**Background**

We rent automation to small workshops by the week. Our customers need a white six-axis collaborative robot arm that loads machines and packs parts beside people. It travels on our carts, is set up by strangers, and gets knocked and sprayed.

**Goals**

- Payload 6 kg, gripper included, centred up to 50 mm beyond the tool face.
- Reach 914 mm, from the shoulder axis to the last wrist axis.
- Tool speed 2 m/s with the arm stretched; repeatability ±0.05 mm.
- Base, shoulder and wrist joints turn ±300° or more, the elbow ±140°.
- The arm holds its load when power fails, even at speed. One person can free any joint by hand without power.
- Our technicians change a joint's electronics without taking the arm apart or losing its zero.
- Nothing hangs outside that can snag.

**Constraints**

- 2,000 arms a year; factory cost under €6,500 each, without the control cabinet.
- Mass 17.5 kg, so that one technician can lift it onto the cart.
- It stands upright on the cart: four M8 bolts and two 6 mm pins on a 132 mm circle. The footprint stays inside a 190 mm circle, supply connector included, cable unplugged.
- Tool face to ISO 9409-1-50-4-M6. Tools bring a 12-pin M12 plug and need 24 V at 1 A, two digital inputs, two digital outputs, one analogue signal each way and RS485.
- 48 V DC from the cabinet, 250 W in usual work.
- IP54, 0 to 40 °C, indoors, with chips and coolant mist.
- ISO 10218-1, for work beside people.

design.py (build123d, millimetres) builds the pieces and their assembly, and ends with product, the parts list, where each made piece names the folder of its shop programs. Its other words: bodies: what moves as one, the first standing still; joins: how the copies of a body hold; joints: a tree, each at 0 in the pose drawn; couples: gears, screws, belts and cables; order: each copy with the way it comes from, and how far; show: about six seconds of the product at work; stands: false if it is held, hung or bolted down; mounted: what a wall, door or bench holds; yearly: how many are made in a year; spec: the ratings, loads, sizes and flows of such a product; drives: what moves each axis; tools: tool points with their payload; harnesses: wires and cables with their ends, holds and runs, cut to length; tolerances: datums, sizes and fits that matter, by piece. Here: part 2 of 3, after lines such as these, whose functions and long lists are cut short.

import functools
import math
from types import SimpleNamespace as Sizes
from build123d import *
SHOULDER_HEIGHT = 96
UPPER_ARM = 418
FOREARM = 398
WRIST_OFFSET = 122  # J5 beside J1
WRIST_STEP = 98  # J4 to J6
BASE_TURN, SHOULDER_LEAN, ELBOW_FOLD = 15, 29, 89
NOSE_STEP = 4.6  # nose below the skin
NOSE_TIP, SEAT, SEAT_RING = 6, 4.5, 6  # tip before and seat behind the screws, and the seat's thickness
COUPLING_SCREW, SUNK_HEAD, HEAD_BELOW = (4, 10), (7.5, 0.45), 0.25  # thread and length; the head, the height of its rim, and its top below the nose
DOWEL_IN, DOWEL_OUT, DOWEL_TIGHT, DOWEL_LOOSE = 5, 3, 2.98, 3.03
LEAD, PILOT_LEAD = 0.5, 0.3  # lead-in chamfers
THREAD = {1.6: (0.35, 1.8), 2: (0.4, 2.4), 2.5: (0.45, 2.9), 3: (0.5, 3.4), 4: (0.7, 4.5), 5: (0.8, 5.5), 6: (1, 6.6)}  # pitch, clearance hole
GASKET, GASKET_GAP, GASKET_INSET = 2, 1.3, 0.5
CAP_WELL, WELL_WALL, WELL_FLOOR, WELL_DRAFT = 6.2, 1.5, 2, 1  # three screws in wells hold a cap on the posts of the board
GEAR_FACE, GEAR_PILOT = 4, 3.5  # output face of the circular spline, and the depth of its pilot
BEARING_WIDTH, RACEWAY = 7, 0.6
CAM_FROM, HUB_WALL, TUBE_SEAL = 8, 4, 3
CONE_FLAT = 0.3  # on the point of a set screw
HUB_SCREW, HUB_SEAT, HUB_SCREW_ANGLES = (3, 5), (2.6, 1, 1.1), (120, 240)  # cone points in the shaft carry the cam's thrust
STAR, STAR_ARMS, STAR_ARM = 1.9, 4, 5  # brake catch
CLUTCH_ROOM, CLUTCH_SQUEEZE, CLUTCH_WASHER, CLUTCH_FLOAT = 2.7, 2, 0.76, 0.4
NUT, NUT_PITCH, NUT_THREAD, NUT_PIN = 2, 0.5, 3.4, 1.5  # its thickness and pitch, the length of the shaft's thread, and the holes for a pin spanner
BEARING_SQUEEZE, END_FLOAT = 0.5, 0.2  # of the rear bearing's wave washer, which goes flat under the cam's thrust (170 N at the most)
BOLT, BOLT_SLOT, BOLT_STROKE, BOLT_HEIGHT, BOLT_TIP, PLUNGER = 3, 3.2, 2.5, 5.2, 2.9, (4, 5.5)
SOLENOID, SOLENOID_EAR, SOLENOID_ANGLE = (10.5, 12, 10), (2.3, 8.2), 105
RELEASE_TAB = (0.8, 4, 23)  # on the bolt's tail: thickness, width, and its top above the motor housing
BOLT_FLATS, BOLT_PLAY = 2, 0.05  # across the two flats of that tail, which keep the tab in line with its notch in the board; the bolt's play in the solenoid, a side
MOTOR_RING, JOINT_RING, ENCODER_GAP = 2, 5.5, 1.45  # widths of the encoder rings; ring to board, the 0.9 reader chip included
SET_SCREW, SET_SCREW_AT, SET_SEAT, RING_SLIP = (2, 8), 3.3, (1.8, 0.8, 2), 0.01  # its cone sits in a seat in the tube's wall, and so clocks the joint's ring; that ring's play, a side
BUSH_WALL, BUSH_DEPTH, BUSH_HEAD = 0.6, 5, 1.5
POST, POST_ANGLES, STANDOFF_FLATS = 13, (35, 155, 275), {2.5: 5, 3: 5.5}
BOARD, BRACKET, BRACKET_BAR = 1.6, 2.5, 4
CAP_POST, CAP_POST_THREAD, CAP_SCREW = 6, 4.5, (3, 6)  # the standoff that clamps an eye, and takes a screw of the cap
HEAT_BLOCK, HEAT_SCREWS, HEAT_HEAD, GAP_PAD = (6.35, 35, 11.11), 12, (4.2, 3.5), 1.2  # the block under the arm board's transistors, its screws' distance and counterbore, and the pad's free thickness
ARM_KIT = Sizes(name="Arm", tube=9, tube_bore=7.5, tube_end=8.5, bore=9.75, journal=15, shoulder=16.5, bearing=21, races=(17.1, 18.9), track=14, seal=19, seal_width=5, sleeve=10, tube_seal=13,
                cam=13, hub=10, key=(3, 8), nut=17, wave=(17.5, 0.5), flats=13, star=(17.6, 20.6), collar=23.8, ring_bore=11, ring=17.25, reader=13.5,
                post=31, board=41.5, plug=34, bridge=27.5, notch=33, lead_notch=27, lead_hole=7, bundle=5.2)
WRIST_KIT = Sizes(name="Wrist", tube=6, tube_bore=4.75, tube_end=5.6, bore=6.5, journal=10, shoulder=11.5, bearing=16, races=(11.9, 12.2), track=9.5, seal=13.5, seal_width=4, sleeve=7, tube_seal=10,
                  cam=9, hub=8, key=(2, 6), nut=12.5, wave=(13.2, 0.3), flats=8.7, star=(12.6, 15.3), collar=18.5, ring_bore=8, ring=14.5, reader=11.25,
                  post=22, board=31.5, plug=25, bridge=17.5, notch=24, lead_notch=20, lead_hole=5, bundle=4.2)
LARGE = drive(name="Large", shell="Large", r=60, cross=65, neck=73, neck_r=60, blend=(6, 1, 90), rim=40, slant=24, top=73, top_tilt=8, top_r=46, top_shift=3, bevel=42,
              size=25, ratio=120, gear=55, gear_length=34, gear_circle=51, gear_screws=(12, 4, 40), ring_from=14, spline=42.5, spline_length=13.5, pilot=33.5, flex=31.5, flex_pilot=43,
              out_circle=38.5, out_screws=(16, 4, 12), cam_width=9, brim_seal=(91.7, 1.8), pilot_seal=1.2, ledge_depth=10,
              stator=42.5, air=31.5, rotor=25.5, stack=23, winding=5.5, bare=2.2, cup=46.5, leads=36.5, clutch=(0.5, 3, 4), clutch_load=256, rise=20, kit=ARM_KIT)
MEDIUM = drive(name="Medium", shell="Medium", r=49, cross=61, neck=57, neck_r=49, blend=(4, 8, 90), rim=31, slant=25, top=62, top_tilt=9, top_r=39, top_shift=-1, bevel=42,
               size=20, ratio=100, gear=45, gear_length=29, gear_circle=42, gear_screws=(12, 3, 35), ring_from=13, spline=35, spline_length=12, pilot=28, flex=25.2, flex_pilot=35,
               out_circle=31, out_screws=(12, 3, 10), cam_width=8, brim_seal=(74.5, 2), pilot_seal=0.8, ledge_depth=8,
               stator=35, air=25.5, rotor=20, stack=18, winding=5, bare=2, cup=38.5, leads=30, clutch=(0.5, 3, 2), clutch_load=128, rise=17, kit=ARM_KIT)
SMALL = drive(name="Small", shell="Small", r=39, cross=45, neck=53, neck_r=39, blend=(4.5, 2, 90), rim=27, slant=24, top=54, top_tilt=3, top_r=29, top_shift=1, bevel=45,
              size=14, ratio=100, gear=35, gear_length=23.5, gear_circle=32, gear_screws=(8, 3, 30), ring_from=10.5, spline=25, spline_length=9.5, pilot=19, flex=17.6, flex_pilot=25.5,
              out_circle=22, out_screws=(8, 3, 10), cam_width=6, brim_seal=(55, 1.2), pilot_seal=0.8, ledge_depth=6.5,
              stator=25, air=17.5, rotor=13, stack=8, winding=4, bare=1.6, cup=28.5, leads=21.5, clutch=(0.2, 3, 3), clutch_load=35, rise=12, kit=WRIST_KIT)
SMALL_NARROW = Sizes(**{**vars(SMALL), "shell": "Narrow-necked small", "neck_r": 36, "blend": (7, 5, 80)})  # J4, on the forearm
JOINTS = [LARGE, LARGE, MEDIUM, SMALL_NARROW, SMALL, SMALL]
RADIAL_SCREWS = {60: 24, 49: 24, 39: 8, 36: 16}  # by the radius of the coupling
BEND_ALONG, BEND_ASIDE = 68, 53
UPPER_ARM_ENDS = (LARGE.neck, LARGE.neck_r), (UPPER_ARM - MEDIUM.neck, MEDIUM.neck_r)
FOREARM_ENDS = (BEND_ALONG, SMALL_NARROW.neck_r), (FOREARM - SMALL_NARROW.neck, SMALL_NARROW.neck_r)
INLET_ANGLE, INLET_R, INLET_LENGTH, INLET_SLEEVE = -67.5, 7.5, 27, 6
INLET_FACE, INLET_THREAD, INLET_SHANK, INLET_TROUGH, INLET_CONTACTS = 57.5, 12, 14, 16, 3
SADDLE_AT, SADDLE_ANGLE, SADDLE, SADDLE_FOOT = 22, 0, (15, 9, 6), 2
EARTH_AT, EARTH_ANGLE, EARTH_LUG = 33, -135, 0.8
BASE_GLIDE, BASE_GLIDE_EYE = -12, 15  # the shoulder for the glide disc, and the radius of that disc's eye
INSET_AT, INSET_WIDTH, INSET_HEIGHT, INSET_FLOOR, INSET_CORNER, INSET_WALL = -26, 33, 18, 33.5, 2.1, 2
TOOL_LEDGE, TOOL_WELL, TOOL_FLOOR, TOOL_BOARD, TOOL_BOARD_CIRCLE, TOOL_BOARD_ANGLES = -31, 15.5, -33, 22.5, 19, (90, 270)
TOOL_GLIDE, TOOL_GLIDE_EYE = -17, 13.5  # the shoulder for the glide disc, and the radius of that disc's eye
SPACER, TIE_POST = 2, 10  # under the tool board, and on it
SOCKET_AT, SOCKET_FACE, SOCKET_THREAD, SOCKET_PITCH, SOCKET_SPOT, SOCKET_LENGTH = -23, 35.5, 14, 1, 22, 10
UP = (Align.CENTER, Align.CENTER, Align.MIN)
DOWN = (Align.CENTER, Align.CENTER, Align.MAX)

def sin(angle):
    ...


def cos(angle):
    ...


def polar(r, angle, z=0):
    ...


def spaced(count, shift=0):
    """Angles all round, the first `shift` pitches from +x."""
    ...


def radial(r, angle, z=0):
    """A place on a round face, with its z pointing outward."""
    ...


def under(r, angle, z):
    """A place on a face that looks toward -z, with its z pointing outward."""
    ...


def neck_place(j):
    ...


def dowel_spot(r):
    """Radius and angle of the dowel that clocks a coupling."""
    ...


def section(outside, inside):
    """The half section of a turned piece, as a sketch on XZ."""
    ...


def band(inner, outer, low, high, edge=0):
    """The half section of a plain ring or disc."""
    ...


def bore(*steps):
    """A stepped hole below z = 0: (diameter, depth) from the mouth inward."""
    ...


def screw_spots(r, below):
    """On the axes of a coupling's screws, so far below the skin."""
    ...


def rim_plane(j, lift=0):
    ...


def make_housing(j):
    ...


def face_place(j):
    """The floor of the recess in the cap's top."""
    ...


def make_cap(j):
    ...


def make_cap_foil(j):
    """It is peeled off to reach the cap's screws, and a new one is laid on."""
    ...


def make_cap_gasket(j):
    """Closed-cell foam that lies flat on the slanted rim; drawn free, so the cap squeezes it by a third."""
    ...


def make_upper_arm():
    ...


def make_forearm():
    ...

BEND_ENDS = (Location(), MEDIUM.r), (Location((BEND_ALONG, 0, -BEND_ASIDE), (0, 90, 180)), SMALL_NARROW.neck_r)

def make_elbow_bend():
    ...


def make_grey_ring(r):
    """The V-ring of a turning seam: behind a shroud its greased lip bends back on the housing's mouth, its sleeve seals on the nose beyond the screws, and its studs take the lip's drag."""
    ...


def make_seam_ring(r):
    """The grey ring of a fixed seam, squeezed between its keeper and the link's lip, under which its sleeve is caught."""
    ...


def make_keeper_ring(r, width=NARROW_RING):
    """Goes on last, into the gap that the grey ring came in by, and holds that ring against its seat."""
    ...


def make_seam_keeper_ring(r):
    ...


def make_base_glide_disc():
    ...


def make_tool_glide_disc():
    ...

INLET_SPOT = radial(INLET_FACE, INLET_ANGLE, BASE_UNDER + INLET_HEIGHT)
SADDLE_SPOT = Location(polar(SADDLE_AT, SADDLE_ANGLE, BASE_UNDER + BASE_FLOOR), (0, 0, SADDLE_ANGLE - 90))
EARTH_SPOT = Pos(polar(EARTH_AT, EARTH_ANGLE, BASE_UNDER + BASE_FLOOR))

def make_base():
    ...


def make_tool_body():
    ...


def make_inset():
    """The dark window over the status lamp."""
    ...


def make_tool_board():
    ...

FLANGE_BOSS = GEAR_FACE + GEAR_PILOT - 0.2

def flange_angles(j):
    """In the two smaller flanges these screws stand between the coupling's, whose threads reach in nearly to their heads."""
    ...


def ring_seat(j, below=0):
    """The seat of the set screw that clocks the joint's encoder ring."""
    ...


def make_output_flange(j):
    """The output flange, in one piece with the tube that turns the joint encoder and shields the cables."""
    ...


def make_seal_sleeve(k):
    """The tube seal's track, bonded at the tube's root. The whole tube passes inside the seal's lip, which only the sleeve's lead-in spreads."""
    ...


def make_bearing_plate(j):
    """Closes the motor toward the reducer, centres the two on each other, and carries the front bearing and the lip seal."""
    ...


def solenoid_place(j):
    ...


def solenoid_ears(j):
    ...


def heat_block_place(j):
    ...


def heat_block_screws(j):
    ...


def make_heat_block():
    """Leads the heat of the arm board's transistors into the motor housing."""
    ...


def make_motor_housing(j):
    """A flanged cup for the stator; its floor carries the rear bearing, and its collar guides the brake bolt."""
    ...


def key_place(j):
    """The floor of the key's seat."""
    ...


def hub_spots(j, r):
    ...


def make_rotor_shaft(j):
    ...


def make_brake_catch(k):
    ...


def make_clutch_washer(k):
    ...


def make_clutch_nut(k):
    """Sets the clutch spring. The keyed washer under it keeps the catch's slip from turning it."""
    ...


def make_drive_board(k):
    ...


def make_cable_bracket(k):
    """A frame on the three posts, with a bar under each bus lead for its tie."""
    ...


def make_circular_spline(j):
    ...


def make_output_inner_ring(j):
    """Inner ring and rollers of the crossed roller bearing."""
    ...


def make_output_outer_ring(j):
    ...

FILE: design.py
def make_flexspline(j):
    count, m, _ = j.gear_screws
    (d, cord), z, start = j.brim_seal, j.brim - 3, GEAR_FACE + GEAR_PILOT + 0.3
    with BuildPart() as hat:
        revolve(section([(j.flex, start), (j.flex, z), (j.gear, z), (j.gear, j.brim, 0.3)],
                        [(j.flex - 0.5, start), (j.flex - 0.5, z + 0.5), (j.flex_pilot, z + 0.5), (j.flex_pilot, j.brim, 0.2)]), Axis.Z)
        revolve(band(d / 2 - 0.15 * cord, d / 2 + 1.15 * cord, j.brim - 0.8 * cord, j.brim), Axis.Z, mode=Mode.SUBTRACT)
        with PolarLocations(j.gear_circle, count, 180 / count):
            Hole(THREAD[m][1] / 2, j.board)
    return hat.part


def make_wave_generator(j):
    """The cam is solid under its flexible bearing, and the shaft ends in a hub behind it. Cam and bearing are drawn round"""
    k, rim, hub = j.kit, j.flex - 0.55, j.kit.cam + HUB_WALL
    with BuildPart() as cam:
        revolve(section([(rim, CAM_FROM, 0.3), (rim, j.hub_from, 0.3), (hub, j.hub_from), (hub, j.hub_to)],
                        [(k.tube_seal, CAM_FROM, 0.3), (k.tube_seal, CAM_FROM + TUBE_SEAL), (k.sleeve + 0.6, CAM_FROM + TUBE_SEAL), (k.sleeve + 0.6, j.hub_from), (k.cam, j.hub_from), (k.cam, j.hub_to, 0.3)]), Axis.Z)
        with Locations(key_place(j)):
            Box(k.hub, k.key[0] + 0.02, k.key[0] + 0.2, align=UP, mode=Mode.SUBTRACT)
        with Locations(*hub_spots(j, hub)):
            add(bore((HUB_SCREW[0], HUB_WALL + 1)), mode=Mode.SUBTRACT)
    return cam.part


def make_stator(j):
    with BuildPart() as stack:
        revolve(band(j.air, j.stator, j.stack_from, j.stack_to, 0.3), Axis.Z)
        with Locations(*[radial(j.air, a, j.stack_from + j.stack / 2) for a in spaced(18, 0.1)]):
            Box(j.stack, 1.2, 2.4, mode=Mode.SUBTRACT)
    return stack.part


def make_windings(j):
    with BuildPart() as windings:
        for low, face in ((j.stack_from - j.winding, j.stack_from - j.winding), (j.stack_to, j.stack_to + j.winding)):
            revolve(band(j.air + 1.3, j.stator - j.bare, low, low + j.winding, 1), Axis.Z)
            with Locations(*[radial(j.air, a, face) for a in spaced(18, 0.1)]):
                Box(1.5 * j.winding, 1, j.stator - j.air, align=UP, mode=Mode.SUBTRACT)
    return windings.part


def make_magnet_rotor(j):
    with BuildPart() as rotor:
        revolve(band(j.rotor, j.air - 0.6, j.stack_from - 2, j.stack_to + 2, 0.8), Axis.Z)
        with Locations(*[radial(j.air - 0.6, a, j.stack_from + j.stack / 2) for a in spaced(20, 0.5)]):
            Box(j.stack + 4, 0.5, 4, mode=Mode.SUBTRACT)
    return rotor.part


def make_plain_ring(inner, outer, width, edge=0.3):
    with BuildPart() as ring:
        revolve(band(inner, outer, 0, width, edge), Axis.Z)
    return ring.part


def ball_track(k, play):
    return Pos(0, 0, BEARING_WIDTH / 2) * Solid.make_torus(k.races[0] + 1.6 - RACEWAY, 1.6 - play)


def make_bearing_inner_ring(k):
    with BuildPart() as ring:
        revolve(band(k.journal, k.races[0], 0, BEARING_WIDTH, 0.3), Axis.Z)
        add(ball_track(k, 0), mode=Mode.SUBTRACT)
    return ring.part


def make_bearing_outer_ring(k):
    """The outer ring with the balls and their seals."""
    with BuildPart() as ring:
        revolve(band(k.races[1], k.bearing, 0, BEARING_WIDTH, 0.3), Axis.Z)
        revolve(band(k.races[0] + 0.05, k.bearing - 1, 0.5, BEARING_WIDTH - 0.5), Axis.Z)
        add(ball_track(k, 0.03))
    return ring.part


def make_lip_seal(shaft, outer, width):
    """Its open side looks toward -z, to the grease. Drawn free: the lip under the shaft's size, the jacket over the bore's."""
    shaft, outer = shaft - 0.15, outer + 0.08
    h = outer - shaft
    with BuildPart() as seal:
        revolve(section([(outer, 0, 0.2), (outer, width, 0.3)], [(shaft + a * h, b * width) for a, b in ((0.75, 0), (0.75, 0.7), (0.4, 0.7), (0.4, 0.1), (0.2, 0.1), (0, 0.3), (0.2, 0.7), (0.2, 1))]), Axis.Z)
    return seal.part


def make_o_ring(d, cord):
    with BuildPart() as ring:
        Torus((d + cord) / 2, cord / 2)
    return ring.part


def make_wave_spring(inner, outer, height, thick, waves, turns=1):
    """Drawn a few tenths into what it presses on; z = 0 is its middle."""
    swing = (height - turns * thick) / 2
    edges = [Edge.make_spline([polar(r, a, swing * cos(waves * a) - turns * thick / 2) for a in spaced(12 * waves)], periodic=True) for r in (inner, outer)]
    with BuildPart() as spring:
        for turn in range(turns):
            extrude(Pos(0, 0, turn * thick) * Face.make_surface_from_curves(*edges), amount=thick - 0.02 * (turns > 1), dir=(0, 0, 1))
    return spring.part


def make_wave_washer(k):
    return make_wave_spring(k.wave[0] + 0.8, k.bearing - 0.2, k.wave[1] + END_FLOAT + BEARING_SQUEEZE, k.wave[1], 4)


def make_clutch_spring(j):
    """Free, it is higher than its room by CLUTCH_SQUEEZE; half of that is drawn."""
    return make_wave_spring(j.kit.journal + 0.2, j.kit.races[0] - 0.1, CLUTCH_ROOM + CLUTCH_SQUEEZE / 2, *j.clutch)


def make_motor_encoder_ring(k):
    """It is bonded on the shaft's end, behind the clutch's nut, and carries no load."""
    return make_plain_ring(k.ring_bore, k.ring, MOTOR_RING, 0.2)


def make_joint_encoder_ring(k):
    """It comes off for a change of the board; the cone of its set screw brings it back to the same angle and the same run-out."""
    with BuildPart() as ring:
        revolve(band(k.tube_end, k.ring, 0, JOINT_RING, 0.2), Axis.Z)
        add(radial(k.ring, 180, SET_SCREW_AT) * bore((SET_SCREW[0], k.ring - 2)), mode=Mode.SUBTRACT)
    return ring.part


def make_coupling_screw():
    """DIN 965 with a T20 socket, which is drawn as a hexagon; the top of its head is at z = 0"""
    (m, length), (head, rim) = COUPLING_SCREW, SUNK_HEAD
    with BuildPart() as screw:
        revolve(section([(m / 2, -length, 0.12 * m), (m / 2, (m - head) / 2 - rim), (head / 2, -rim), (head / 2, 0)], [(0, -length), (0, 0)]), Axis.Z)
        with BuildSketch():
            RegularPolygon(3.9 / 2, 6)
        extrude(amount=-1.5, mode=Mode.SUBTRACT)
    return screw.part


def make_cap_screw():
    """ISO 7380."""
    m, length = CAP_SCREW
    head, high, flat = 0.95 * m, 0.55 * m, 0.4 * m
    with BuildPart() as screw:
        with BuildSketch(Plane.XZ):
            with BuildLine():
                Polyline((flat, high), (0, high), (0, -length), (0.38 * m, -length), (m / 2, 0.12 * m - length), (m / 2, 0), (head, 0), (head, 0.25))
                RadiusArc((flat, high), (head, 0.25), 1.2 * m)
            make_face()
        revolve(axis=Axis.Z)
        with BuildSketch(Plane.XY.offset(high)):
            RegularPolygon(m / 3, 6, major_radius=False)
        extrude(amount=-0.35 * m, mode=Mode.SUBTRACT)
    return screw.part


def make_cone_screw(m, length):
    """ISO 4027; the apex of its 90 degree point, which ends in a flat, is at z = 0."""
    flat = CONE_FLAT / 2
    with BuildPart() as screw:
        revolve(section([(flat, flat), (m / 2, m / 2), (m / 2, flat + length, 0.1 * m)], [(0, flat), (0, flat + length)]), Axis.Z)
        with BuildSketch(Plane.XY.offset(flat + length)):
            RegularPolygon(m / 4, 6, major_radius=False)
        extrude(amount=-0.6 * m, mode=Mode.SUBTRACT)
    return screw.part


def make_tube_bush(k):
    """A split bush that keeps the wires off the tube's edge; it is sprung in round them."""
    inner = k.tube_bore - BUSH_WALL
    with BuildPart() as bush:
        revolve(section([(k.tube_bore + 0.03, -BUSH_DEPTH, 0.3), (k.tube_bore + 0.03, 0), (k.tube + 0.5, 0), (k.tube + 0.5, BUSH_HEAD)], [(inner, -BUSH_DEPTH), (inner, BUSH_HEAD)]), Axis.Z)
        fillet(bush.edges().filter_by(GeomType.CIRCLE).group_by(Axis.Z)[-1].sort_by(SortBy.RADIUS)[0], BUSH_HEAD)
        Box(2 * k.tube, 0.6, 3 * BUSH_DEPTH, align=(Align.MIN, Align.CENTER, Align.CENTER), mode=Mode.SUBTRACT)
    return bush.part


def make_gap_pad():
    with BuildPart() as pad:
        Box(*HEAT_BLOCK[:2], GAP_PAD, align=UP)
    return pad.part


def make_key(k):
    with BuildPart() as key:
        with BuildSketch():
            SlotOverall(k.key[1], k.key[0])
        extrude(amount=k.key[0])
    return key.part


def bolt_tail(play=0):
    """The section of the bolt's flatted tail, or of its guide in the frame, in the middle of the solenoid."""
    with BuildSketch(Plane.YZ.offset(SOLENOID[0] / 2)) as tail:
        with Locations((0, BOLT_HEIGHT)):
            Circle(BOLT / 2 + play)
            Rectangle(BOLT_FLATS + 2 * play, 2 * BOLT, mode=Mode.INTERSECT)
    return tail.sketch


def make_solenoid():
    """Its foot lies on z = 0 and its bolt points to -x."""
    length, width, height = SOLENOID
    with BuildPart() as frame:
        Box(length, width, height, align=(Align.MIN, Align.CENTER, Align.MIN))
        with BuildSketch():
            with Locations((SOLENOID_EAR[0], 0)):
                SlotCenterToCenter(2 * SOLENOID_EAR[1], 2 * SOLENOID_EAR[0], 90)
        extrude(amount=1)
        with Locations(*[(SOLENOID_EAR[0], side * SOLENOID_EAR[1]) for side in (1, -1)]):
            Hole(THREAD[2][1] / 2)
        with Locations(radial(length / 2, 0, BOLT_HEIGHT)):
            Cylinder(BOLT / 2 + BOLT_PLAY, length / 2, align=DOWN, mode=Mode.SUBTRACT)
            Cylinder(PLUNGER[0] / 2 + BOLT_PLAY, PLUNGER[1] + BOLT_STROKE, mode=Mode.SUBTRACT)
        extrude(bolt_tail(BOLT_PLAY), length / 2, mode=Mode.SUBTRACT)
    return frame.part


def make_brake_bolt():
    """The solenoid's plunger, drawn pulled back as it is while the arm has power. With the cap off, a finger on the tab of its tail frees the joint."""
    tail, (thick, wide, top) = SOLENOID[0] + BOLT_STROKE + 0.1, RELEASE_TAB
    with BuildPart() as bolt:
        with Locations(radial(BOLT_TIP, 180, BOLT_HEIGHT)):
            Cylinder(BOLT / 2, BOLT_TIP + SOLENOID[0] / 2, align=DOWN)
        chamfer(bolt.edges().sort_by(Axis.X)[0], 0.3)
        with Locations(radial((SOLENOID[0] + BOLT_STROKE) / 2, 0, BOLT_HEIGHT)):
            Cylinder(PLUNGER[0] / 2, PLUNGER[1])
        extrude(bolt_tail(), tail - SOLENOID[0] / 2)
        with Locations((tail + thick / 2, 0, top)):
            Box(thick, wide, top - BOLT_HEIGHT + wide / 2, align=DOWN)
    return bolt.part


def make_screw(m, length):
    """ISO 4762."""
    head, key = {2: (3.8, 1.5), 2.5: (4.5, 2), 3: (5.5, 2.5), 4: (7, 3)}[m]
    with BuildPart() as screw:
        revolve(section([(m / 2, -length, 0.12 * m), (m / 2, 0), (head / 2, 0), (head / 2, m, 0.1 * m)], [(0, -length), (0, m)]), Axis.Z)
        with BuildSketch(Plane.XY.offset(m)):
            RegularPolygon(key / 2, 6, major_radius=False)
        extrude(amount=-0.55 * m, mode=Mode.SUBTRACT)
    return screw.part


def make_dowel():
    return make_plain_ring(0, 1.5, DOWEL_IN + DOWEL_OUT)


def make_standoff(length, m=3, stud=6, tapped=6):
    with BuildPart() as post:
        with BuildSketch():
            RegularPolygon(STANDOFF_FLATS[m] / 2, 6, major_radius=False, rotation=30)
        extrude(amount=length)
        Cylinder(m / 2, stud, align=DOWN)
        add(Pos(0, 0, length) * bore((m, tapped)), mode=Mode.SUBTRACT)
    return post.part


def make_base_connector():
    """A push-pull socket with the maker's own key: two power contacts, earth and a data pair; the cable's screen ends on its shell, which seats on z = 0."""
    nose = INLET_LENGTH - INLET_SLEEVE
    with BuildPart() as socket:
        revolve(section([(INLET_THREAD / 2, -INLET_SHANK, LEAD), (INLET_THREAD / 2, 0), (INLET_R, 0), (INLET_R, nose), (INLET_R - 1, nose), (INLET_R - 1, INLET_LENGTH, 0.3)],
                        [(0, -INLET_SHANK), (0, nose - 3), (INLET_R - 2, nose - 3), (INLET_R - 2, INLET_LENGTH)]), Axis.Z)
        with Locations(*[radial(INLET_R - 1, a, nose - 5) for a in (90, 270)]):  # spanner flats
            Box(8, 2 * INLET_R, 2, align=UP, mode=Mode.SUBTRACT)
        with Locations(*[polar(INLET_CONTACTS, a, nose - 3) for a in spaced(5)]):
            Cylinder(0.75, 6, align=UP)
        with Locations((INLET_R - 2, 0, nose - 3)):  # key
            Box(1.2, 1.5, 8, align=UP)
    return socket.part


def make_connector_sleeve():
    with BuildPart() as sleeve:
        revolve(band(INLET_R - 1.4, INLET_R + 0.5, INLET_LENGTH - INLET_SLEEVE, INLET_LENGTH, LEAD), Axis.Z)
    return sleeve.part


def make_tie_saddle():
    length, width, height = SADDLE
    with BuildPart() as saddle:
        Box(length, width, height, align=UP)
        with Locations((0, 0, height)):
            CounterBoreHole(THREAD[3][1] / 2, 3, height - SADDLE_FOOT)
        with Locations((-5, 0, 2.5)):
            Box(3, width, 1.5, align=UP, mode=Mode.SUBTRACT)
    return saddle.part


def make_tool_socket():
    """IEC 61076-2-101, M12 with twelve contacts; its flange seats on z = 0."""
    with BuildPart() as socket:
        Cylinder(SOCKET_THREAD / 2, SOCKET_LENGTH, align=DOWN)
        with BuildSketch():
            RegularPolygon(9, 6, major_radius=False)
        extrude(amount=6)
        revolve(band(4.2, 6, -3, 6), Axis.Z, mode=Mode.SUBTRACT)
        with Locations(*[polar(3.15, a, 6) for a in spaced(9)], *[polar(1.2, a, 6) for a in spaced(3)]):
            add(bore((0.8, 5)), mode=Mode.SUBTRACT)
    return socket.part


# ================================================================ where the joints and couplings stand
def joint_place(j, centre, axis, neck):
    """From the point where the neck's axis crosses the joint's."""
    return Plane(centre - axis * j.cross, neck, axis).location


EAST, NORTH, ZENITH = Vector(1, 0, 0), Vector(0, 1, 0), Vector(0, 0, 1)
ARM_WAY, FOREARM_WAY = (Vector(0, -sin(a), cos(a)) for a in (SHOULDER_LEAN, SHOULDER_LEAN + ELBOW_FOLD))
SHOULDER = ZENITH * SHOULDER_HEIGHT - EAST * (LARGE.neck + LARGE.cross)
ELBOW = SHOULDER + ARM_WAY * UPPER_ARM
BEND = ELBOW + EAST * (MEDIUM.cross + BEND_ASIDE)
WRIST_1 = BEND + FOREARM_WAY * FOREARM
WRIST_2 = Vector(-WRIST_OFFSET, WRIST_1.Y, WRIST_1.Z)
WRIST_3 = WRIST_2 - NORTH * WRIST_STEP
CENTRES = [ZENITH * SHOULDER_HEIGHT, SHOULDER, ELBOW, WRIST_1, WRIST_2, WRIST_3]
PLACES = [joint_place(*row) for row in zip(JOINTS, CENTRES, (ZENITH, -EAST, -EAST, EAST, NORTH, ZENITH), (-EAST, ARM_WAY, -ARM_WAY, -FOREARM_WAY, EAST, NORTH))]
NECKS = [place * neck_place(j) for place, j in zip(PLACES, JOINTS)]
BASE_PLACE = PLACES[0] * Rot(0, 0, BASE_TURN)
BEND_PLACE = joint_place(MEDIUM, ELBOW, -EAST, FOREARM_WAY)
TOOL_PLACE = PLACES[5]

OUTPUTS = [BASE_PLACE, NECKS[0], BEND_PLACE, NECKS[4], NECKS[5], TOOL_PLACE]  # each joint's output stands as the nose that it carries
UPPER_ARM_PLACE = NECKS[1] * Pos(0, 0, -LARGE.neck)
FOREARM_PLACE = BEND_PLACE * BEND_ENDS[1][0] * Pos(0, 0, -BEND_ALONG)
SEAMS = [NECKS[1], NECKS[2], BEND_PLACE * BEND_ENDS[1][0], NECKS[3]]
COUPLINGS = [*zip(OUTPUTS, (j.r for j in JOINTS)), *zip(SEAMS, (r for _, r in (*UPPER_ARM_ENDS, *FOREARM_ENDS)))]
INLET_PLACE, SADDLE_PLACE, EARTH_PLACE = (BASE_PLACE * spot for spot in (INLET_SPOT, SADDLE_SPOT, EARTH_SPOT))
SOCKET_PLACE = TOOL_PLACE * radial(SOCKET_FACE, 0, SOCKET_AT)
TIE_POST_PLACE, TOOL_SCREW_PLACE = (TOOL_PLACE * Pos(polar(TOOL_BOARD_CIRCLE, a, TOOL_LEDGE + SPACER + BOARD)) for a in TOOL_BOARD_ANGLES)


def fitted(kind, piece, spots=lambda j: [Location()], frames=PLACES):
    """Copies of a piece in each joint of that size or kit (None: in all six), at the given spots of the joint."""
    return [frame * spot * piece for frame, j in zip(frames, JOINTS) if kind is None or kind.name in (j.name, j.kit.name) for spot in spots(j)]


def gear_screws(j):
    return [under(j.gear_circle, a, j.ring_from) for a in spaced(j.gear_screws[0], 0.5)]


def flange_screws(j):
    return [under(j.out_circle, a, j.out_screws[1] + 0.3 - SEAT) for a in flange_angles(j)]


def bearing_spots(j):
    return [Pos(0, 0, j.front_bearing), Pos(0, 0, j.floor)]


def clutch_spring_spot(j):
    return [Pos(0, 0, j.floor + BEARING_WIDTH + CLUTCH_ROOM / 2)]


def clutch_washer_spots(j):
    return [Pos(0, 0, j.star - CLUTCH_WASHER), Pos(0, 0, j.star + STAR)]


def post_spots(j, z):
    return [Rot(0, 0, a) * Pos(j.kit.post, 0, z) for a in POST_ANGLES]


def bracket_post_spots(j):
    return post_spots(j, j.board + BOARD)


def brim_seal_spot(j):
    return [Pos(0, 0, j.brim - 0.4 * j.brim_seal[1])]


def pilot_seal_spot(j):
    return [Pos(0, 0, GEAR_FACE + 0.4 * j.pilot_seal)]


def gasket_spot(j):
    return [rim_plane(j, (GASKET_GAP - GASKET) / 2).location]


def at_seams(r, make):
    """Copies of a ring at the fixed seams of that radius."""
    ring = make(r)
    return [place * ring for place, size in COUPLINGS[6:] if size == r]


if __name__ == "__main__":
    coupling_screw, dowel = make_coupling_screw(), make_dowel()
    assembly = Compound(children=[
        BASE_PLACE * make_base(),  # Base-1
        INLET_PLACE * make_base_connector(),  # Base connector-1
        INLET_PLACE * make_connector_sleeve(),  # Connector sleeve-1
        SADDLE_PLACE * make_tie_saddle(),  # Tie saddle-1
        SADDLE_PLACE * Pos(0, 0, SADDLE_FOOT) * make_screw(3, 6),  # Saddle screw-1
        EARTH_PLACE * Pos(0, 0, EARTH_LUG) * make_screw(3, 6),  # Earth screw-1
        BASE_PLACE * Pos(0, 0, BASE_GLIDE) * make_base_glide_disc(),  # Base glide disc-1
        *fitted(LARGE, make_housing(LARGE)),  # Large housing
        PLACES[2] * make_housing(MEDIUM),  # Medium housing-1
        PLACES[3] * make_housing(SMALL_NARROW),  # Narrow-necked small housing-1
        *fitted(SMALL, make_housing(SMALL))[1:],  # Small housing
        UPPER_ARM_PLACE * make_upper_arm(),  # Upper arm-1
        BEND_PLACE * make_elbow_bend(),  # Elbow bend-1
        FOREARM_PLACE * make_forearm(),  # Forearm-1
        TOOL_PLACE * make_tool_body(),  # Tool body-1
        TOOL_PLACE * Pos(0, 0, INSET_AT) * make_inset(),  # Inset-1
        TOOL_PLACE * Pos(0, 0, TOOL_LEDGE + SPACER) * make_tool_board(),  # Tool board-1
        *[TOOL_PLACE * Pos(polar(TOOL_BOARD_CIRCLE, a, TOOL_LEDGE)) * make_plain_ring(1.35, 2.5, SPACER, 0) for a in TOOL_BOARD_ANGLES],  # Tool board spacer
        TOOL_SCREW_PLACE * make_screw(2.5, 8),  # Tool board screw-1
        TIE_POST_PLACE * make_standoff(TIE_POST, 2.5, 8),  # Tie post-1
        SOCKET_PLACE * make_tool_socket(),  # Tool socket-1
        TOOL_PLACE * Pos(0, 0, TOOL_GLIDE) * make_tool_glide_disc(),  # Tool glide disc-1
        *[place * spot * coupling_screw for place, r in COUPLINGS for spot in screw_spots(r, NOSE_STEP + HEAD_BELOW)],  # Coupling screw
        *[place * Pos(polar(*dowel_spot(r), -SEAT - DOWEL_OUT)) * dowel for place, r in COUPLINGS],  # Dowel
        *at_seams(LARGE.r, make_seam_ring),  # Large seam ring
        *at_seams(MEDIUM.r, make_seam_ring),  # Medium seam ring
        *at_seams(SMALL_NARROW.neck_r, make_seam_ring),  # Forearm seam ring
        *at_seams(LARGE.r, make_seam_keeper_ring),  # Large seam keeper ring
        *at_seams(MEDIUM.r, make_seam_keeper_ring),  # Medium seam keeper ring
        *at_seams(SMALL_NARROW.neck_r, make_seam_keeper_ring),  # Forearm keeper ring
        *fitted(LARGE, make_keeper_ring(LARGE.r), frames=OUTPUTS),  # Large keeper ring
        *fitted(MEDIUM, make_keeper_ring(MEDIUM.r), frames=OUTPUTS),  # Medium keeper ring
        *fitted(SMALL, make_keeper_ring(SMALL.r), frames=OUTPUTS),  # Small keeper ring
        *fitted(LARGE, make_grey_ring(LARGE.r), frames=OUTPUTS),  # Large grey ring
        *fitted(MEDIUM, make_grey_ring(MEDIUM.r), frames=OUTPUTS),  # Medium grey ring
        *fitted(SMALL, make_grey_ring(SMALL.r), frames=OUTPUTS),  # Small grey ring
        *fitted(LARGE, make_cap(LARGE)),  # Large cap
        *fitted(LARGE, make_cap_foil(LARGE), lambda j: [face_place(j)]),  # Large cap foil
        *fitted(LARGE, make_bearing_plate(LARGE)),  # Large bearing plate
        *fitted(LARGE, make_motor_housing(LARGE)),  # Large motor housing
        *fitted(LARGE, make_rotor_shaft(LARGE)),  # Large rotor shaft
        *fitted(LARGE, make_output_outer_ring(LARGE)),  # Large output outer ring
        *fitted(LARGE, make_flexspline(LARGE)),  # Large flexspline
        *fitted(LARGE, make_wave_generator(LARGE)),  # Large wave generator
        *fitted(LARGE, make_stator(LARGE)),  # Large stator
        *fitted(LARGE, make_windings(LARGE)),  # Large windings
        *fitted(LARGE, make_magnet_rotor(LARGE)),  # Large magnet rotor
        *fitted(LARGE, make_output_flange(LARGE), frames=OUTPUTS),  # Large output flange
        *fitted(LARGE, make_circular_spline(LARGE), frames=OUTPUTS),  # Large circular spline
        *fitted(LARGE, make_output_inner_ring(LARGE), frames=OUTPUTS),  # Large output inner ring
        *fitted(LARGE, make_clutch_spring(LARGE), clutch_spring_spot),  # Large clutch spring
        *fitted(LARGE, make_standoff(LARGE.rise), bracket_post_spots),  # Large bracket standoff
        *fitted(LARGE, make_cap_gasket(LARGE), gasket_spot),  # Large cap gasket
        *fitted(LARGE, make_o_ring(*LARGE.brim_seal), brim_seal_spot),  # Large flexspline O-ring
        *fitted(LARGE, make_o_ring(2 * LARGE.pilot, LARGE.pilot_seal), pilot_seal_spot),  # Large flange O-ring
        *fitted(LARGE, make_screw(*LARGE.gear_screws[1:]), gear_screws),  # Large reducer screw
        *fitted(LARGE, make_screw(*LARGE.out_screws[1:]), flange_screws, OUTPUTS),  # Large flange screw
        *fitted(MEDIUM, make_cap(MEDIUM)),  # Medium cap
        *fitted(MEDIUM, make_cap_foil(MEDIUM), lambda j: [face_place(j)]),  # Medium cap foil
        *fitted(MEDIUM, make_bearing_plate(MEDIUM)),  # Medium bearing plate
        *fitted(MEDIUM, make_motor_housing(MEDIUM)),  # Medium motor housing
        *fitted(MEDIUM, make_rotor_shaft(MEDIUM)),  # Medium rotor shaft
        *fitted(MEDIUM, make_output_outer_ring(MEDIUM)),  # Medium output outer ring
        *fitted(MEDIUM, make_flexspline(MEDIUM)),  # Medium flexspline
        *fitted(MEDIUM, make_wave_generator(MEDIUM)),  # Medium wave generator
        *fitted(MEDIUM, make_stator(MEDIUM)),  # Medium stator
        *fitted(MEDIUM, make_windings(MEDIUM)),  # Medium windings
        *fitted(MEDIUM, make_magnet_rotor(MEDIUM)),  # Medium magnet rotor
        *fitted(MEDIUM, make_output_flange(MEDIUM), frames=OUTPUTS),  # Medium output flange
        *fitted(MEDIUM, make_circular_spline(MEDIUM), frames=OUTPUTS),  # Medium circular spline
        *fitted(MEDIUM, make_output_inner_ring(MEDIUM), frames=OUTPUTS),  # Medium output inner ring
        *fitted(MEDIUM, make_clutch_spring(MEDIUM), clutch_spring_spot),  # Medium clutch spring
        *fitted(MEDIUM, make_standoff(MEDIUM.rise), bracket_post_spots),  # Medium bracket standoff
        *fitted(MEDIUM, make_cap_gasket(MEDIUM), gasket_spot),  # Medium cap gasket
        *fitted(MEDIUM, make_o_ring(*MEDIUM.brim_seal), brim_seal_spot),  # Medium flexspline O-ring
        *fitted(MEDIUM, make_o_ring(2 * MEDIUM.pilot, MEDIUM.pilot_seal), pilot_seal_spot),  # Medium flange O-ring
        *fitted(MEDIUM, make_screw(*MEDIUM.gear_screws[1:]), gear_screws),  # Medium reducer screw
        *fitted(MEDIUM, make_screw(*MEDIUM.out_screws[1:]), flange_screws, OUTPUTS),  # Medium flange screw
        *fitted(SMALL, make_cap(SMALL)),  # Small cap
        *fitted(SMALL, make_cap_foil(SMALL), lambda j: [face_place(j)]),  # Small cap foil
        *fitted(SMALL, make_bearing_plate(SMALL)),  # Small bearing plate
        *fitted(SMALL, make_motor_housing(SMALL)),  # Small motor housing
        *fitted(SMALL, make_rotor_shaft(SMALL)),  # Small rotor shaft
        *fitted(SMALL, make_output_outer_ring(SMALL)),  # Small output outer ring
        *fitted(SMALL, make_flexspline(SMALL)),  # Small flexspline
        *fitted(SMALL, make_wave_generator(SMALL)),  # Small wave generator
        *fitted(SMALL, make_stator(SMALL)),  # Small stator
        *fitted(SMALL, make_windings(SMALL)),  # Small windings
        *fitted(SMALL, make_magnet_rotor(SMALL)),  # Small magnet rotor
        *fitted(SMALL, make_output_flange(SMALL), frames=OUTPUTS),  # Small output flange
        *fitted(SMALL, make_circular_spline(SMALL), frames=OUTPUTS),  # Small circular spline
        *fitted(SMALL, make_output_inner_ring(SMALL), frames=OUTPUTS),  # Small output inner ring
        *fitted(SMALL, make_clutch_spring(SMALL), clutch_spring_spot),  # Small clutch spring
        *fitted(SMALL, make_standoff(SMALL.rise), bracket_post_spots),  # Small bracket standoff
        *fitted(SMALL, make_cap_gasket(SMALL), gasket_spot),  # Small cap gasket
        *fitted(SMALL, make_o_ring(*SMALL.brim_seal), brim_seal_spot),  # Small flexspline O-ring
        *fitted(SMALL, make_o_ring(2 * SMALL.pilot, SMALL.pilot_seal), pilot_seal_spot),  # Small flange O-ring
        *fitted(SMALL, make_screw(*SMALL.gear_screws[1:]), gear_screws),  # Small reducer screw
        *fitted(SMALL, make_screw(*SMALL.out_screws[1:]), flange_screws, OUTPUTS),  # Small flange screw
        *fitted(ARM_KIT, make_bearing_inner_ring(ARM_KIT), bearing_spots),  # Arm bearing inner ring
        *fitted(ARM_KIT, make_bearing_outer_ring(ARM_KIT), bearing_spots),  # Arm bearing outer ring
        *fitted(ARM_KIT, make_wave_washer(ARM_KIT), lambda j: [Pos(0, 0, j.floor + BEARING_WIDTH + (j.kit.wave[1] + END_FLOAT) / 2)]),  # Arm wave washer
        *fitted(ARM_KIT, make_lip_seal(ARM_KIT.track, ARM_KIT.seal, ARM_KIT.seal_width), lambda j: [Pos(0, 0, j.brim - 0.2 - j.kit.seal_width)]),  # Arm shaft seal
        *fitted(ARM_KIT, make_lip_seal(ARM_KIT.sleeve, ARM_KIT.tube_seal, TUBE_SEAL), lambda j: [Pos(0, 0, CAM_FROM)]),  # Arm tube seal
        *fitted(ARM_KIT, make_seal_sleeve(ARM_KIT), lambda j: [Pos(0, 0, FLANGE_BOSS)], OUTPUTS),  # Arm seal sleeve
        *fitted(ARM_KIT, make_key(ARM_KIT), lambda j: [key_place(j)]),  # Arm key
        *fitted(ARM_KIT, make_clutch_nut(ARM_KIT), lambda j: [Pos(0, 0, j.nut)]),  # Arm clutch nut
        *fitted(ARM_KIT, make_brake_catch(ARM_KIT), lambda j: [Pos(0, 0, j.star)]),  # Arm brake catch
        *fitted(ARM_KIT, make_clutch_washer(ARM_KIT), clutch_washer_spots),  # Arm clutch washer
        *fitted(ARM_KIT, make_motor_encoder_ring(ARM_KIT), lambda j: [Pos(0, 0, j.motor_ring)]),  # Arm motor encoder ring
        *fitted(ARM_KIT, make_joint_encoder_ring(ARM_KIT), lambda j: [Pos(0, 0, j.joint_ring)], OUTPUTS),  # Arm joint encoder ring
        *fitted(ARM_KIT, make_drive_board(ARM_KIT), lambda j: [Pos(0, 0, j.board)]),  # Arm drive board
        *fitted(ARM_KIT, make_cable_bracket(ARM_KIT), lambda j: [Pos(0, 0, j.bracket)]),  # Arm cable bracket
        *fitted(ARM_KIT, make_tube_bush(ARM_KIT), lambda j: [Pos(0, 0, j.tube_to)]),  # Arm tube bush
        *fitted(ARM_KIT, make_heat_block(), lambda j: [heat_block_place(j)]),  # Heat block
        *fitted(ARM_KIT, make_screw(2, 12), lambda j: [spot * Pos(0, 0, HEAT_BLOCK[2] - HEAT_HEAD[1]) for spot in heat_block_screws(j)]),  # Heat block screw
        *fitted(ARM_KIT, make_gap_pad(), lambda j: [heat_block_place(j) * Pos(0, 0, HEAT_BLOCK[2])]),  # Gap pad
        *fitted(WRIST_KIT, make_bearing_inner_ring(WRIST_KIT), bearing_spots),  # Wrist bearing inner ring
        *fitted(WRIST_KIT, make_bearing_outer_ring(WRIST_KIT), bearing_spots),  # Wrist bearing outer ring
        *fitted(WRIST_KIT, make_wave_washer(WRIST_KIT), lambda j: [Pos(0, 0, j.floor + BEARING_WIDTH + (j.kit.wave[1] + END_FLOAT) / 2)]),  # Wrist wave washer
        *fitted(WRIST_KIT, make_lip_seal(WRIST_KIT.track, WRIST_KIT.seal, WRIST_KIT.seal_width), lambda j: [Pos(0, 0, j.brim - 0.2 - j.kit.seal_width)]),  # Wrist shaft seal
        *fitted(WRIST_KIT, make_lip_seal(WRIST_KIT.sleeve, WRIST_KIT.tube_seal, TUBE_SEAL), lambda j: [Pos(0, 0, CAM_FROM)]),  # Wrist tube seal
        *fitted(WRIST_KIT, make_seal_sleeve(WRIST_KIT), lambda j: [Pos(0, 0, FLANGE_BOSS)], OUTPUTS),  # Wrist seal sleeve
        *fitted(WRIST_KIT, make_key(WRIST_KIT), lambda j: [key_place(j)]),  # Wrist key
        *fitted(WRIST_KIT, make_clutch_nut(WRIST_KIT), lambda j: [Pos(0, 0, j.nut)]),  # Wrist clutch nut
        *fitted(WRIST_KIT, make_brake_catch(WRIST_KIT), lambda j: [Pos(0, 0, j.star)]),  # Wrist brake catch
        *fitted(WRIST_KIT, make_clutch_washer(WRIST_KIT), clutch_washer_spots),  # Wrist clutch washer
        *fitted(WRIST_KIT, make_motor_encoder_ring(WRIST_KIT), lambda j: [Pos(0, 0, j.motor_ring)]),  # Wrist motor encoder ring
        *fitted(WRIST_KIT, make_joint_encoder_ring(WRIST_KIT), lambda j: [Pos(0, 0, j.joint_ring)], OUTPUTS),  # Wrist joint encoder ring
        *fitted(WRIST_KIT, make_drive_board(WRIST_KIT), lambda j: [Pos(0, 0, j.board)]),  # Wrist drive board
        *fitted(WRIST_KIT, make_cable_bracket(WRIST_KIT), lambda j: [Pos(0, 0, j.bracket)]),  # Wrist cable bracket
        *fitted(WRIST_KIT, make_tube_bush(WRIST_KIT), lambda j: [Pos(0, 0, j.tube_to)]),  # Wrist tube bush
        *fitted(None, make_cone_screw(*SET_SCREW), lambda j: [ring_seat(j, SET_SEAT[0] / 2)], OUTPUTS),  # Set screw
        *fitted(None, make_cone_screw(*HUB_SCREW), lambda j: hub_spots(j, j.kit.cam - HUB_SEAT[0] / 2)),  # Hub screw
        *fitted(None, make_solenoid(), lambda j: [solenoid_place(j)]),  # Brake solenoid
        *fitted(None, make_brake_bolt(), lambda j: [solenoid_place(j)]),  # Brake bolt
        *fitted(None, make_screw(2, 6), lambda j: [ear * Pos(0, 0, 1) for ear in solenoid_ears(j)]),  # Solenoid screw
        *fitted(None, make_standoff(POST), lambda j: post_spots(j, j.back)),  # Board standoff
        *fitted(None, make_standoff(CAP_POST, tapped=CAP_POST_THREAD), lambda j: post_spots(j, j.eye)),  # Cap standoff
        *fitted(None, make_cap_screw(), lambda j: post_spots(j, j.cap_seat + WELL_FLOOR)),  # Cap screw
    ])


# ================================================================ product
LINKS = ["base", "shoulder", "upper arm", "forearm", "wrist 1", "wrist 2", "tool"]
AXES = ["J1 base", "J2 shoulder", "J3 elbow", "J4 wrist 1", "J5 wrist 2", "J6 wrist 3"]
POSE = [-BASE_TURN, -SHOULDER_LEAN, -ELBOW_FOLD, 90 - SHOULDER_LEAN - ELBOW_FOLD, 0, 0]  # from the arm stretched upward, about each joint's z
TRAVEL = [360, 360, 165, 360, 360, 360]
# Lasting and peak torque are the reducer's; speed in degrees a second; the motor's lasting torque and top speed; its phase current at the lasting load, with 80% through the reducer
RATINGS = {"Large": Sizes(rated=140, peak=217, speed=150, motor=2.4, rpm=3100, amps=9, lead="AWG20"),
           "Medium": Sizes(rated=64, peak=107, speed=190, motor=1.25, rpm=3300, amps=5.5, lead="AWG22"),
           "Small": Sizes(rated=14, peak=36, speed=260, motor=0.25, rpm=5000, amps=2, lead="AWG24")}
MOTOR_GRAMS = {"Large": (291, 170, 191), "Medium": (161, 110, 113), "Small": (40, 43, 33)}
WHITE, CAP_WHITE, RING_WHITE, GREY = "#f2f2f2 paint", "#e6e6e6 plastic", "#f2f2f2 rubber", "#7c7c7c rubber"
FRONT, REAR = (0, 0, -1), (0, 0, 1)


def made(name, material, finish, **more):
    return {name: {"folder": name.lower().replace(" ", "_").replace("-", "_"), "material": material, "finish": finish, **more}}


def bought(name, sold_as, material=None, finish=None, **more):
    return {name: {"bought": sold_as, **({"material": material, "finish": finish} if material else {}), **more}}


def thread(d, start, end, male=False, pitch=None):
    return {"male": male, "d": d, "pitch": pitch or THREAD[d][0], "from": list(start), "to": list(end)}


def size_pieces(j):
    n, rating, grams = j.name, RATINGS[j.name], MOTOR_GRAMS[j.name]
    reducer = f"strain wave reducer, high-torque hat unit {j.size} with crossed roller bearing, {j.ratio} to 1"
    motor = f"frameless torque motor {2 * j.stator:g} x {j.stack}, bore {2 * j.rotor:g}, {rating.motor} N m, wound for 48 V and {rating.rpm} rpm"
    _, m, length = j.out_screws
    tapped = [thread(m, polar(j.out_circle, a, GEAR_FACE), polar(j.out_circle, a, GEAR_FACE + j.spline_length)) for a in flange_angles(j)]
    in_hub = [thread(HUB_SCREW[0], a.position, b.position) for a, b in zip(hub_spots(j, j.kit.cam + HUB_WALL), hub_spots(j, j.kit.cam))]
    spring = f"nested wave spring for a {2 * j.kit.journal} shaft, 17-7PH, {j.clutch[2]} turns of {j.clutch[0]}, {CLUTCH_ROOM + CLUTCH_SQUEEZE} high when free, {j.clutch_load} N at {CLUTCH_ROOM} high"
    for_nut = [thread(2 * j.kit.track, (0, 0, j.motor_ring), (0, 0, j.motor_ring - NUT_THREAD), True, NUT_PITCH)]
    return (made(f"{n} housing", "aluminium A356", WHITE) | made(f"{n} cap", "PC-ABS", CAP_WHITE) | made(f"{n} cap foil", "PC", CAP_WHITE) | made(f"{n} cap gasket", "foam", "#e6e6e6 rubber")
            | made(f"{n} grey ring", "rubber NBR", GREY) | made(f"{n} keeper ring", "rubber NBR", RING_WHITE)
            | made(f"{n} output flange", "aluminium 7075-T6", "aluminium") | made(f"{n} bearing plate", "aluminium 6061-T6", "aluminium")
            | made(f"{n} motor housing", "aluminium 6061-T6", "aluminium") | made(f"{n} rotor shaft", "alloy steel 42CrMo4", "steel", threads=for_nut)
            | bought(f"{n} circular spline", reducer, "ductile iron", "grey steel", threads=tapped) | bought(f"{n} flexspline", reducer, "alloy steel", "bright steel")
            | bought(f"{n} output inner ring", reducer, "bearing steel", "ground steel") | bought(f"{n} output outer ring", reducer, "bearing steel", "ground steel")
            | bought(f"{n} wave generator", reducer, "alloy steel", "blackened steel", threads=in_hub)
            | bought(f"{n} clutch spring", spring, "stainless spring steel 17-7PH", "bright steel", flexible=True) | standoff(f"{n} bracket standoff", j.rise)
            | bought(f"{n} stator", motor, "laminated silicon steel", "steel", grams=grams[0]) | bought(f"{n} windings", motor, "copper, potted", "copper", grams=grams[1])
            | bought(f"{n} magnet rotor", motor, "steel ring with neodymium magnets", "nickel", grams=grams[2])
            | bought(f"{n} flexspline O-ring", "ORING {:g}x{:g}".format(*j.brim_seal)) | bought(f"{n} flange O-ring", f"ORING {2 * j.pilot:g}x{j.pilot_seal:g}")
            | bought(f"{n} reducer screw", "ISO4762 M{1}x{2}".format(*j.gear_screws)) | bought(f"{n} flange screw", f"ISO4762 M{m}x{length}"))


def standoff(name, length, m=3, stud=6, tapped=6):
    return bought(name, f"male-female hexagon standoff M{m} x {length} + {stud}, {STANDOFF_FLATS[m]} across flats, brass", "brass", "brass",
                  threads=[thread(m, (0, 0, 0), (0, 0, -stud), True), thread(m, (0, 0, length), (0, 0, length - tapped))])


def cone_screw(name, m, length):
    return bought(name, f"hexagon socket set screw with cone point ISO 4027 M{m} x {length}, 45H", "alloy steel", "blackened steel", threads=[thread(m, (0, 0, CONE_FLAT / 2 + length), (0, 0, m / 2), True)])


def kit_pieces(k):
    n, bearing = k.name, f"thin section bearing {2 * k.journal} x {2 * k.bearing} x {BEARING_WIDTH}, radial, sealed"
    return (made(f"{n} brake catch", "steel C45", "blackened steel") | made(f"{n} clutch washer", "phosphor bronze", "bronze")
            | made(f"{n} clutch nut", "free-cutting steel 11SMnPb30", "blackened steel", threads=[thread(2 * k.track, (0, 0, 0), (0, 0, NUT), pitch=NUT_PITCH)])
            | made(f"{n} seal sleeve", "bearing steel 100Cr6", "ground steel") | made(f"{n} drive board", "FR4", "green") | made(f"{n} cable bracket", "PA6-GF30", "black plastic")
            | bought(f"{n} bearing inner ring", bearing, "bearing steel", "ground steel") | bought(f"{n} bearing outer ring", bearing, "bearing steel", "ground steel")
            | bought(f"{n} wave washer", f"wave spring washer for a bearing, {2 * k.bearing - 0.4:g} x {2 * k.wave[0] + 1.6:g} x {k.wave[1]}", "spring steel", "bright steel", flexible=True)
            | bought(f"{n} tube bush", f"split snap bush for a {2 * k.tube_bore:g} hole, nylon", "PA6", "black plastic")
            | bought(f"{n} shaft seal", f"rotary shaft seal {2 * k.track:g} x {2 * k.seal:g} x {k.seal_width}, type A, nbr", "rubber NBR", "black rubber")
            | bought(f"{n} tube seal", f"rotary shaft seal {2 * k.sleeve} x {2 * k.tube_seal} x {TUBE_SEAL}, type G, nbr", "rubber NBR", "black rubber")
            | bought(f"{n} key", "parallel key DIN6885 A {0} x {0} x {1}, steel C45".format(*k.key), "steel C45", "steel")
            | bought(f"{n} motor encoder ring", f"magnetic encoder ring {2 * k.ring}, bore {2 * k.ring_bore:g}, axial nonius track", "stainless steel", "#3a3028 plastic")
            | bought(f"{n} joint encoder ring", f"magnetic encoder ring {2 * k.ring}, bore {2 * k.tube_end:g}, axial nonius track", "stainless steel", "#3a3028 plastic",
                     threads=[thread(SET_SCREW[0], (-k.ring, 0, SET_SCREW_AT), (-k.tube_end, 0, SET_SCREW_AT))]))


SOLENOID_UNIT = "locking solenoid 48 V, 1.5 W continuous, hardened bolt 3, non-rotating, spring-extended, with a tab for hand release"
INLET_UNIT = "push-pull hybrid panel connector, keyed: 2 power contacts 60 V, 16 A, earth, 2 data contacts, IP67 with its panel seal"
PIECES = (made("Base", "aluminium 6061-T6", "nickel") | made("Narrow-necked small housing", "aluminium A356", WHITE)
          | made("Upper arm", "aluminium A356", WHITE) | made("Elbow bend", "aluminium A356", WHITE) | made("Forearm", "aluminium A356", WHITE)
          | made("Large seam ring", "rubber NBR", GREY) | made("Medium seam ring", "rubber NBR", GREY) | made("Forearm seam ring", "rubber NBR", GREY)
          | made("Large seam keeper ring", "rubber NBR", RING_WHITE) | made("Medium seam keeper ring", "rubber NBR", RING_WHITE) | made("Forearm keeper ring", "rubber NBR", RING_WHITE)
          | made("Heat block", "aluminium 6061-T6", "aluminium") | made("Tool body", "aluminium 6061-T6", "nickel") | made("Inset", "PC", "#6a6c6a plastic") | made("Tool board", "FR4", "green")
          | made("Base glide disc", "PET", "white plastic") | made("Tool glide disc", "PET", "white plastic")
          | size_pieces(LARGE) | size_pieces(MEDIUM) | size_pieces(SMALL) | kit_pieces(ARM_KIT) | kit_pieces(WRIST_KIT)
          | bought("Base connector", INLET_UNIT, "brass, nickel plated", "nickel", grams=30, threads=[thread(INLET_THREAD, (0, 0, 0), (0, 0, -INLET_SHANK), True, 1)])
          | bought("Connector sleeve", INLET_UNIT, "TPU", "black plastic") | bought("Earth screw", "ISO4762 M3x6")
          | bought("Gap pad", f"thermal gap pad {HEAT_BLOCK[1]} x {HEAT_BLOCK[0]} x {GAP_PAD}, 3 W/m K, insulating, self-adhesive", "silicone", "#7a8aa8 rubber") | bought("Heat block screw", "ISO4762 M2x12")
          | bought("Tool socket", "circular connector M12 A, 12 pins, panel, front mount, with panel seal and leads, 30 V, 1.5 A", "brass, nickel plated", "nickel", grams=20,
                   threads=[thread(SOCKET_THREAD, (0, 0, 0), (0, 0, -SOCKET_LENGTH), True, SOCKET_PITCH)])
          | bought("Tie saddle", "cable tie saddle 15 x 9 for an M3 screw", "PA6", "white plastic") | bought("Saddle screw", "ISO4762 M3x6")
          | bought("Coupling screw", "countersunk screw DIN 965 M{} x {}, hexalobular T20, 10.9".format(*COUPLING_SCREW), "alloy steel", "zinc steel",
                   threads=[thread(COUPLING_SCREW[0], (0, 0, (COUPLING_SCREW[0] - SUNK_HEAD[0]) / 2 - SUNK_HEAD[1]), (0, 0, -COUPLING_SCREW[1]), True)])
          | cone_screw("Set screw", *SET_SCREW) | cone_screw("Hub screw", *HUB_SCREW) | standoff("Tie post", TIE_POST, 2.5, 8) | standoff("Cap standoff", CAP_POST, tapped=CAP_POST_THREAD)
          | bought("Dowel", "ISO2338 3x8") | bought("Tool board screw", "ISO4762 M2.5x8") | bought("Tool board spacer", "round spacer 5 x 2.7 x 2, nylon", "PA6", "white plastic")
          | bought("Solenoid screw", "ISO4762 M2x6") | bought("Cap screw", "ISO7380 M{}x{}".format(*CAP_SCREW))
          | bought("Brake solenoid", SOLENOID_UNIT, "zinc steel", "zinc steel", grams=8) | bought("Brake bolt", SOLENOID_UNIT, "hardened steel", "steel") | standoff("Board standoff", POST))


def copies(i, part, count=1):
    """The names of that part's copies in joint i; the piece belongs to its housing, its size, its kit or all joints."""
    prefixes = lambda j: (f"{j.shell} " if part == "housing" else f"{j.name} ", f"{j.kit.name} ", "")
    prefix = next(p for p in prefixes(JOINTS[i]) if (p + part if p else part.capitalize()) in PIECES)
    before = sum(prefix in prefixes(j) for j in JOINTS[:i]) * count
    return [f"{prefix + part if prefix else part.capitalize()}-{before + n + 1}" for n in range(count)]


def one(i, part):
    return copies(i, part)[0]


def some(i, *parts):
    return [one(i, part) for part in parts]

def coupling_screws(c):
    first = sum(RADIAL_SCREWS[r] for _, r in COUPLINGS[:c])
    return [f"Coupling screw-{first + n + 1}" for n in range(RADIAL_SCREWS[COUPLINGS[c][1]])]


def rings(c):
    """The grey ring and the keeper of coupling c."""
    return some(c, "grey ring", "keeper ring") if c < 6 else SEAM_RINGS[c - 6]


def point(place, local):
    return list((place * Pos(Vector(local))).position)


def way(place, local):
    return list(Vector(point(place, local)) - place.position)


NOSES = ["Base-1", one(0, "housing"), "Elbow bend-1", one(4, "housing"), one(5, "housing"), "Tool body-1", one(1, "housing"), one(2, "housing"), "Elbow bend-1", one(3, "housing")]
SEAM_RINGS = [["Large seam ring-1", "Large seam keeper ring-1"], ["Medium seam ring-1", "Medium seam keeper ring-1"], *([f"Forearm seam ring-{n}", f"Forearm keeper ring-{n}"] for n in (1, 2))]
HOUSED_IN = ["shoulder", "upper arm", "upper arm", "forearm", "wrist 1", "wrist 2"]  # J1 and J2 turn their own housings
COUPLED_IN = ["base", "shoulder", "forearm", "wrist 1", "wrist 2", "tool", "upper arm", "upper arm", "forearm", "forearm"]

BODIES = {link: [] for link in LINKS}
BODIES["base"] += ["Base-1"]
BODIES["upper arm"] += ["Upper arm-1"]
BODIES["forearm"] += ["Elbow bend-1", "Forearm-1"]
BODIES["tool"] += ["Tool body-1", "Inset-1", "Tool board-1", "Tool board screw-1", "Tie post-1", "Tool board spacer-1", "Tool board spacer-2", "Tool socket-1", "Tool glide disc-1"]
# Every screw, nut, standoff and socket is set with medium threadlocker, which also seals its thread and its seat (the caps' screws have a dry patch); the joins leave that out
JOINS = [["Inset-1", "Tool body-1", "glue"], ["Connector sleeve-1", "Base connector-1", "press"], ["Base glide disc-1", "Base-1", "glue"], ["Tool glide disc-1", "Tool body-1", "glue"]]
for c, link in enumerate(COUPLED_IN):
    BODIES[link] += [*coupling_screws(c), f"Dowel-{c + 1}", *rings(c)]
    JOINS += [[ring, NOSES[c], "press"] for ring in rings(c)]  # they hold by their own stretch
    JOINS += [[f"Dowel-{c + 1}", one(c, "output flange") if c < 6 else "Upper arm-1" if c < 8 else "Forearm-1", "press"]]

HINGES, INNER_JOINTS, COUPLES, DRIVES = [], [], [], []
for i, (j, place) in enumerate(zip(JOINTS, PLACES)):
    rotor, catch, brake, rating = f"J{i + 1} rotor", f"J{i + 1} brake catch", f"J{i + 1} brake bolt", RATINGS[j.name]
    inner, outer = copies(i, "bearing inner ring", 2), copies(i, "bearing outer ring", 2)
    BODIES[HOUSED_IN[i]] += [*some(i, "housing", "cap", "cap foil", "cap gasket", "bearing plate", "motor housing", "output outer ring", "flexspline", "stator", "windings", "flexspline O-ring",
                                   "wave washer", "shaft seal", "drive board", "cable bracket", "brake solenoid"), *outer, *copies(i, "reducer screw", j.gear_screws[0]),
                             *copies(i, "solenoid screw", 2), *copies(i, "board standoff", 3), *copies(i, "bracket standoff", 3), *copies(i, "cap standoff", 3), *copies(i, "cap screw", 3)]
    BODIES[COUPLED_IN[i]] += [*some(i, "output flange", "seal sleeve", "circular spline", "output inner ring", "flange O-ring", "joint encoder ring", "set screw", "tube bush"), *copies(i, "flange screw", j.out_screws[0])]
    if j.kit is ARM_KIT:
        BODIES[HOUSED_IN[i]] += [*some(i, "heat block", "gap pad"), *copies(i, "heat block screw", 2)]
        JOINS.append([*some(i, "gap pad", "heat block"), "glue"])
    BODIES[rotor] = [*some(i, "rotor shaft", "magnet rotor", "wave generator", "key", "clutch nut", "tube seal", "clutch spring", "motor encoder ring"),
                     *copies(i, "hub screw", 2), *copies(i, "clutch washer", 2), *inner]
    BODIES[catch], BODIES[brake] = copies(i, "brake catch"), copies(i, "brake bolt")
    JOINS += [[*some(i, a, b), how] for a, b, how in (("stator", "motor housing", "glue"), ("magnet rotor", "rotor shaft", "glue"), ("motor encoder ring", "rotor shaft", "glue"),
                                                      ("shaft seal", "bearing plate", "press"), ("tube seal", "wave generator", "press"), ("tube bush", "output flange", "press"),
                                                      ("seal sleeve", "output flange", "glue"), ("cap foil", "cap", "glue"))]
    JOINS += [[ring, one(i, "rotor shaft"), "press"] for ring in inner]
    axis = {"type": "hinge", "at": list(CENTRES[i]), "axis": way(place, REAR)}
    HINGES.append({"name": AXES[i], "on": LINKS[i], "moves": LINKS[i + 1], "range": [-TRAVEL[i] - POSE[i], TRAVEL[i] - POSE[i]], **axis})
    INNER_JOINTS += [{"name": rotor, "on": HOUSED_IN[i], "moves": rotor, **axis},
                     {"name": catch, "on": rotor, "moves": catch, **axis, "holds_by": [copies(i, "clutch washer", 2)[0], one(i, "brake catch")]},
                     {"name": brake, "type": "slide", "on": HOUSED_IN[i], "moves": brake, "at": point(place * solenoid_place(j), (0, 0, BOLT_HEIGHT)),
                      "axis": way(place * solenoid_place(j), (-1, 0, 0)), "range": [0, BOLT_STROKE], "holds_by": some(i, "brake solenoid", "brake bolt")}]
    COUPLES.append({"follows": rotor, "drive": AXES[i], "ratio": (j.ratio + 1) * (1 if HOUSED_IN[i] == LINKS[i] else -1), "between": some(i, "wave generator", "circular spline"), "unit": True})
    DRIVES.append({"joint": AXES[i], "by": some(i, "stator", "magnet rotor"), "rated": rating.rated, "peak": rating.peak, "speed": rating.speed, "brake": True})


def put(names, place, local, travel):
    return {"put": [names] if isinstance(names, str) else names, "from": way(place, local), "travel": travel}


def joint_groups(i):
    """A joint is built on the bench: its stator and its rotor, then its motor, then the whole in its housing.
    The bearings are pressed on by their inner rings, and the seal goes in when the shaft runs in both."""
    j, place, n = JOINTS[i], PLACES[i], f"J{i + 1}"
    bearings, washers = [list(pair) for pair in zip(copies(i, "bearing inner ring", 2), copies(i, "bearing outer ring", 2))], copies(i, "clutch washer", 2)
    step = lambda part, side, travel, count=1: put(copies(i, part, count), place, side, travel)
    stator = [{"put": copies(i, "motor housing")}, step("wave washer", FRONT, 70), put(some(i, "stator", "windings"), place, FRONT, 50)]
    shaft = [{"put": copies(i, "rotor shaft")}, step("magnet rotor", REAR, 60), put(bearings[0], place, FRONT, 35), put(bearings[1], place, REAR, 25)]
    motor = [{"put": copies(i, "bearing plate")}, put(f"@{n} shaft", place, REAR, 40), put(f"@{n} stator", place, REAR, 70), step("shaft seal", FRONT, 25),
             step("clutch spring", REAR, 14), put(washers[0], place, REAR, 12), step("brake catch", REAR, 12), put(washers[1], place, REAR, 12), step("clutch nut", REAR, 10), step("motor encoder ring", REAR, 10),
             step("key", (1, 0, 0), 60), step("wave generator", FRONT, 25), *(put(name, place, polar(1, a), 50) for name, a in zip(copies(i, "hub screw", 2), HUB_SCREW_ANGLES)), step("tube seal", FRONT, 8)]
    output = [{"put": copies(i, "output flange")}, step("seal sleeve", REAR, 105)]
    cooling = [step("heat block", REAR, 70), step("heat block screw", REAR, 70, 2), step("gap pad", REAR, 60)] if j.kit is ARM_KIT else []
    joint = [{"put": copies(i, "housing")}, put(f"@{n} motor", place, FRONT, 110), step("flexspline O-ring", FRONT, 45),
             put(some(i, "flexspline", "output outer ring", "output inner ring", "circular spline"), place, FRONT, 45), step("reducer screw", FRONT, 60, j.gear_screws[0]),
             step("flange O-ring", FRONT, 8), put(f"@{n} output", place, FRONT, 115), step("flange screw", FRONT, 20, j.out_screws[0]), put(f"Dowel-{i + 1}", place, FRONT, 10),
             put(some(i, "brake solenoid", "brake bolt"), place, REAR, 70), step("solenoid screw", REAR, 70, 2), *cooling,
             step("board standoff", REAR, 70, 3), step("drive board", REAR, 60), step("joint encoder ring", REAR, 50), put(one(i, "set screw"), OUTPUTS[i], (-1, 0, 0), 10),
             step("bracket standoff", REAR, 60, 3), step("cable bracket", REAR, 40), step("cap standoff", REAR, 40, 3)]
    return [{"group": name, "steps": steps} for name, steps in ((f"{n} stator", stator), (f"{n} shaft", shaft), (f"{n} motor", motor), (f"{n} output", output), (n, joint))]
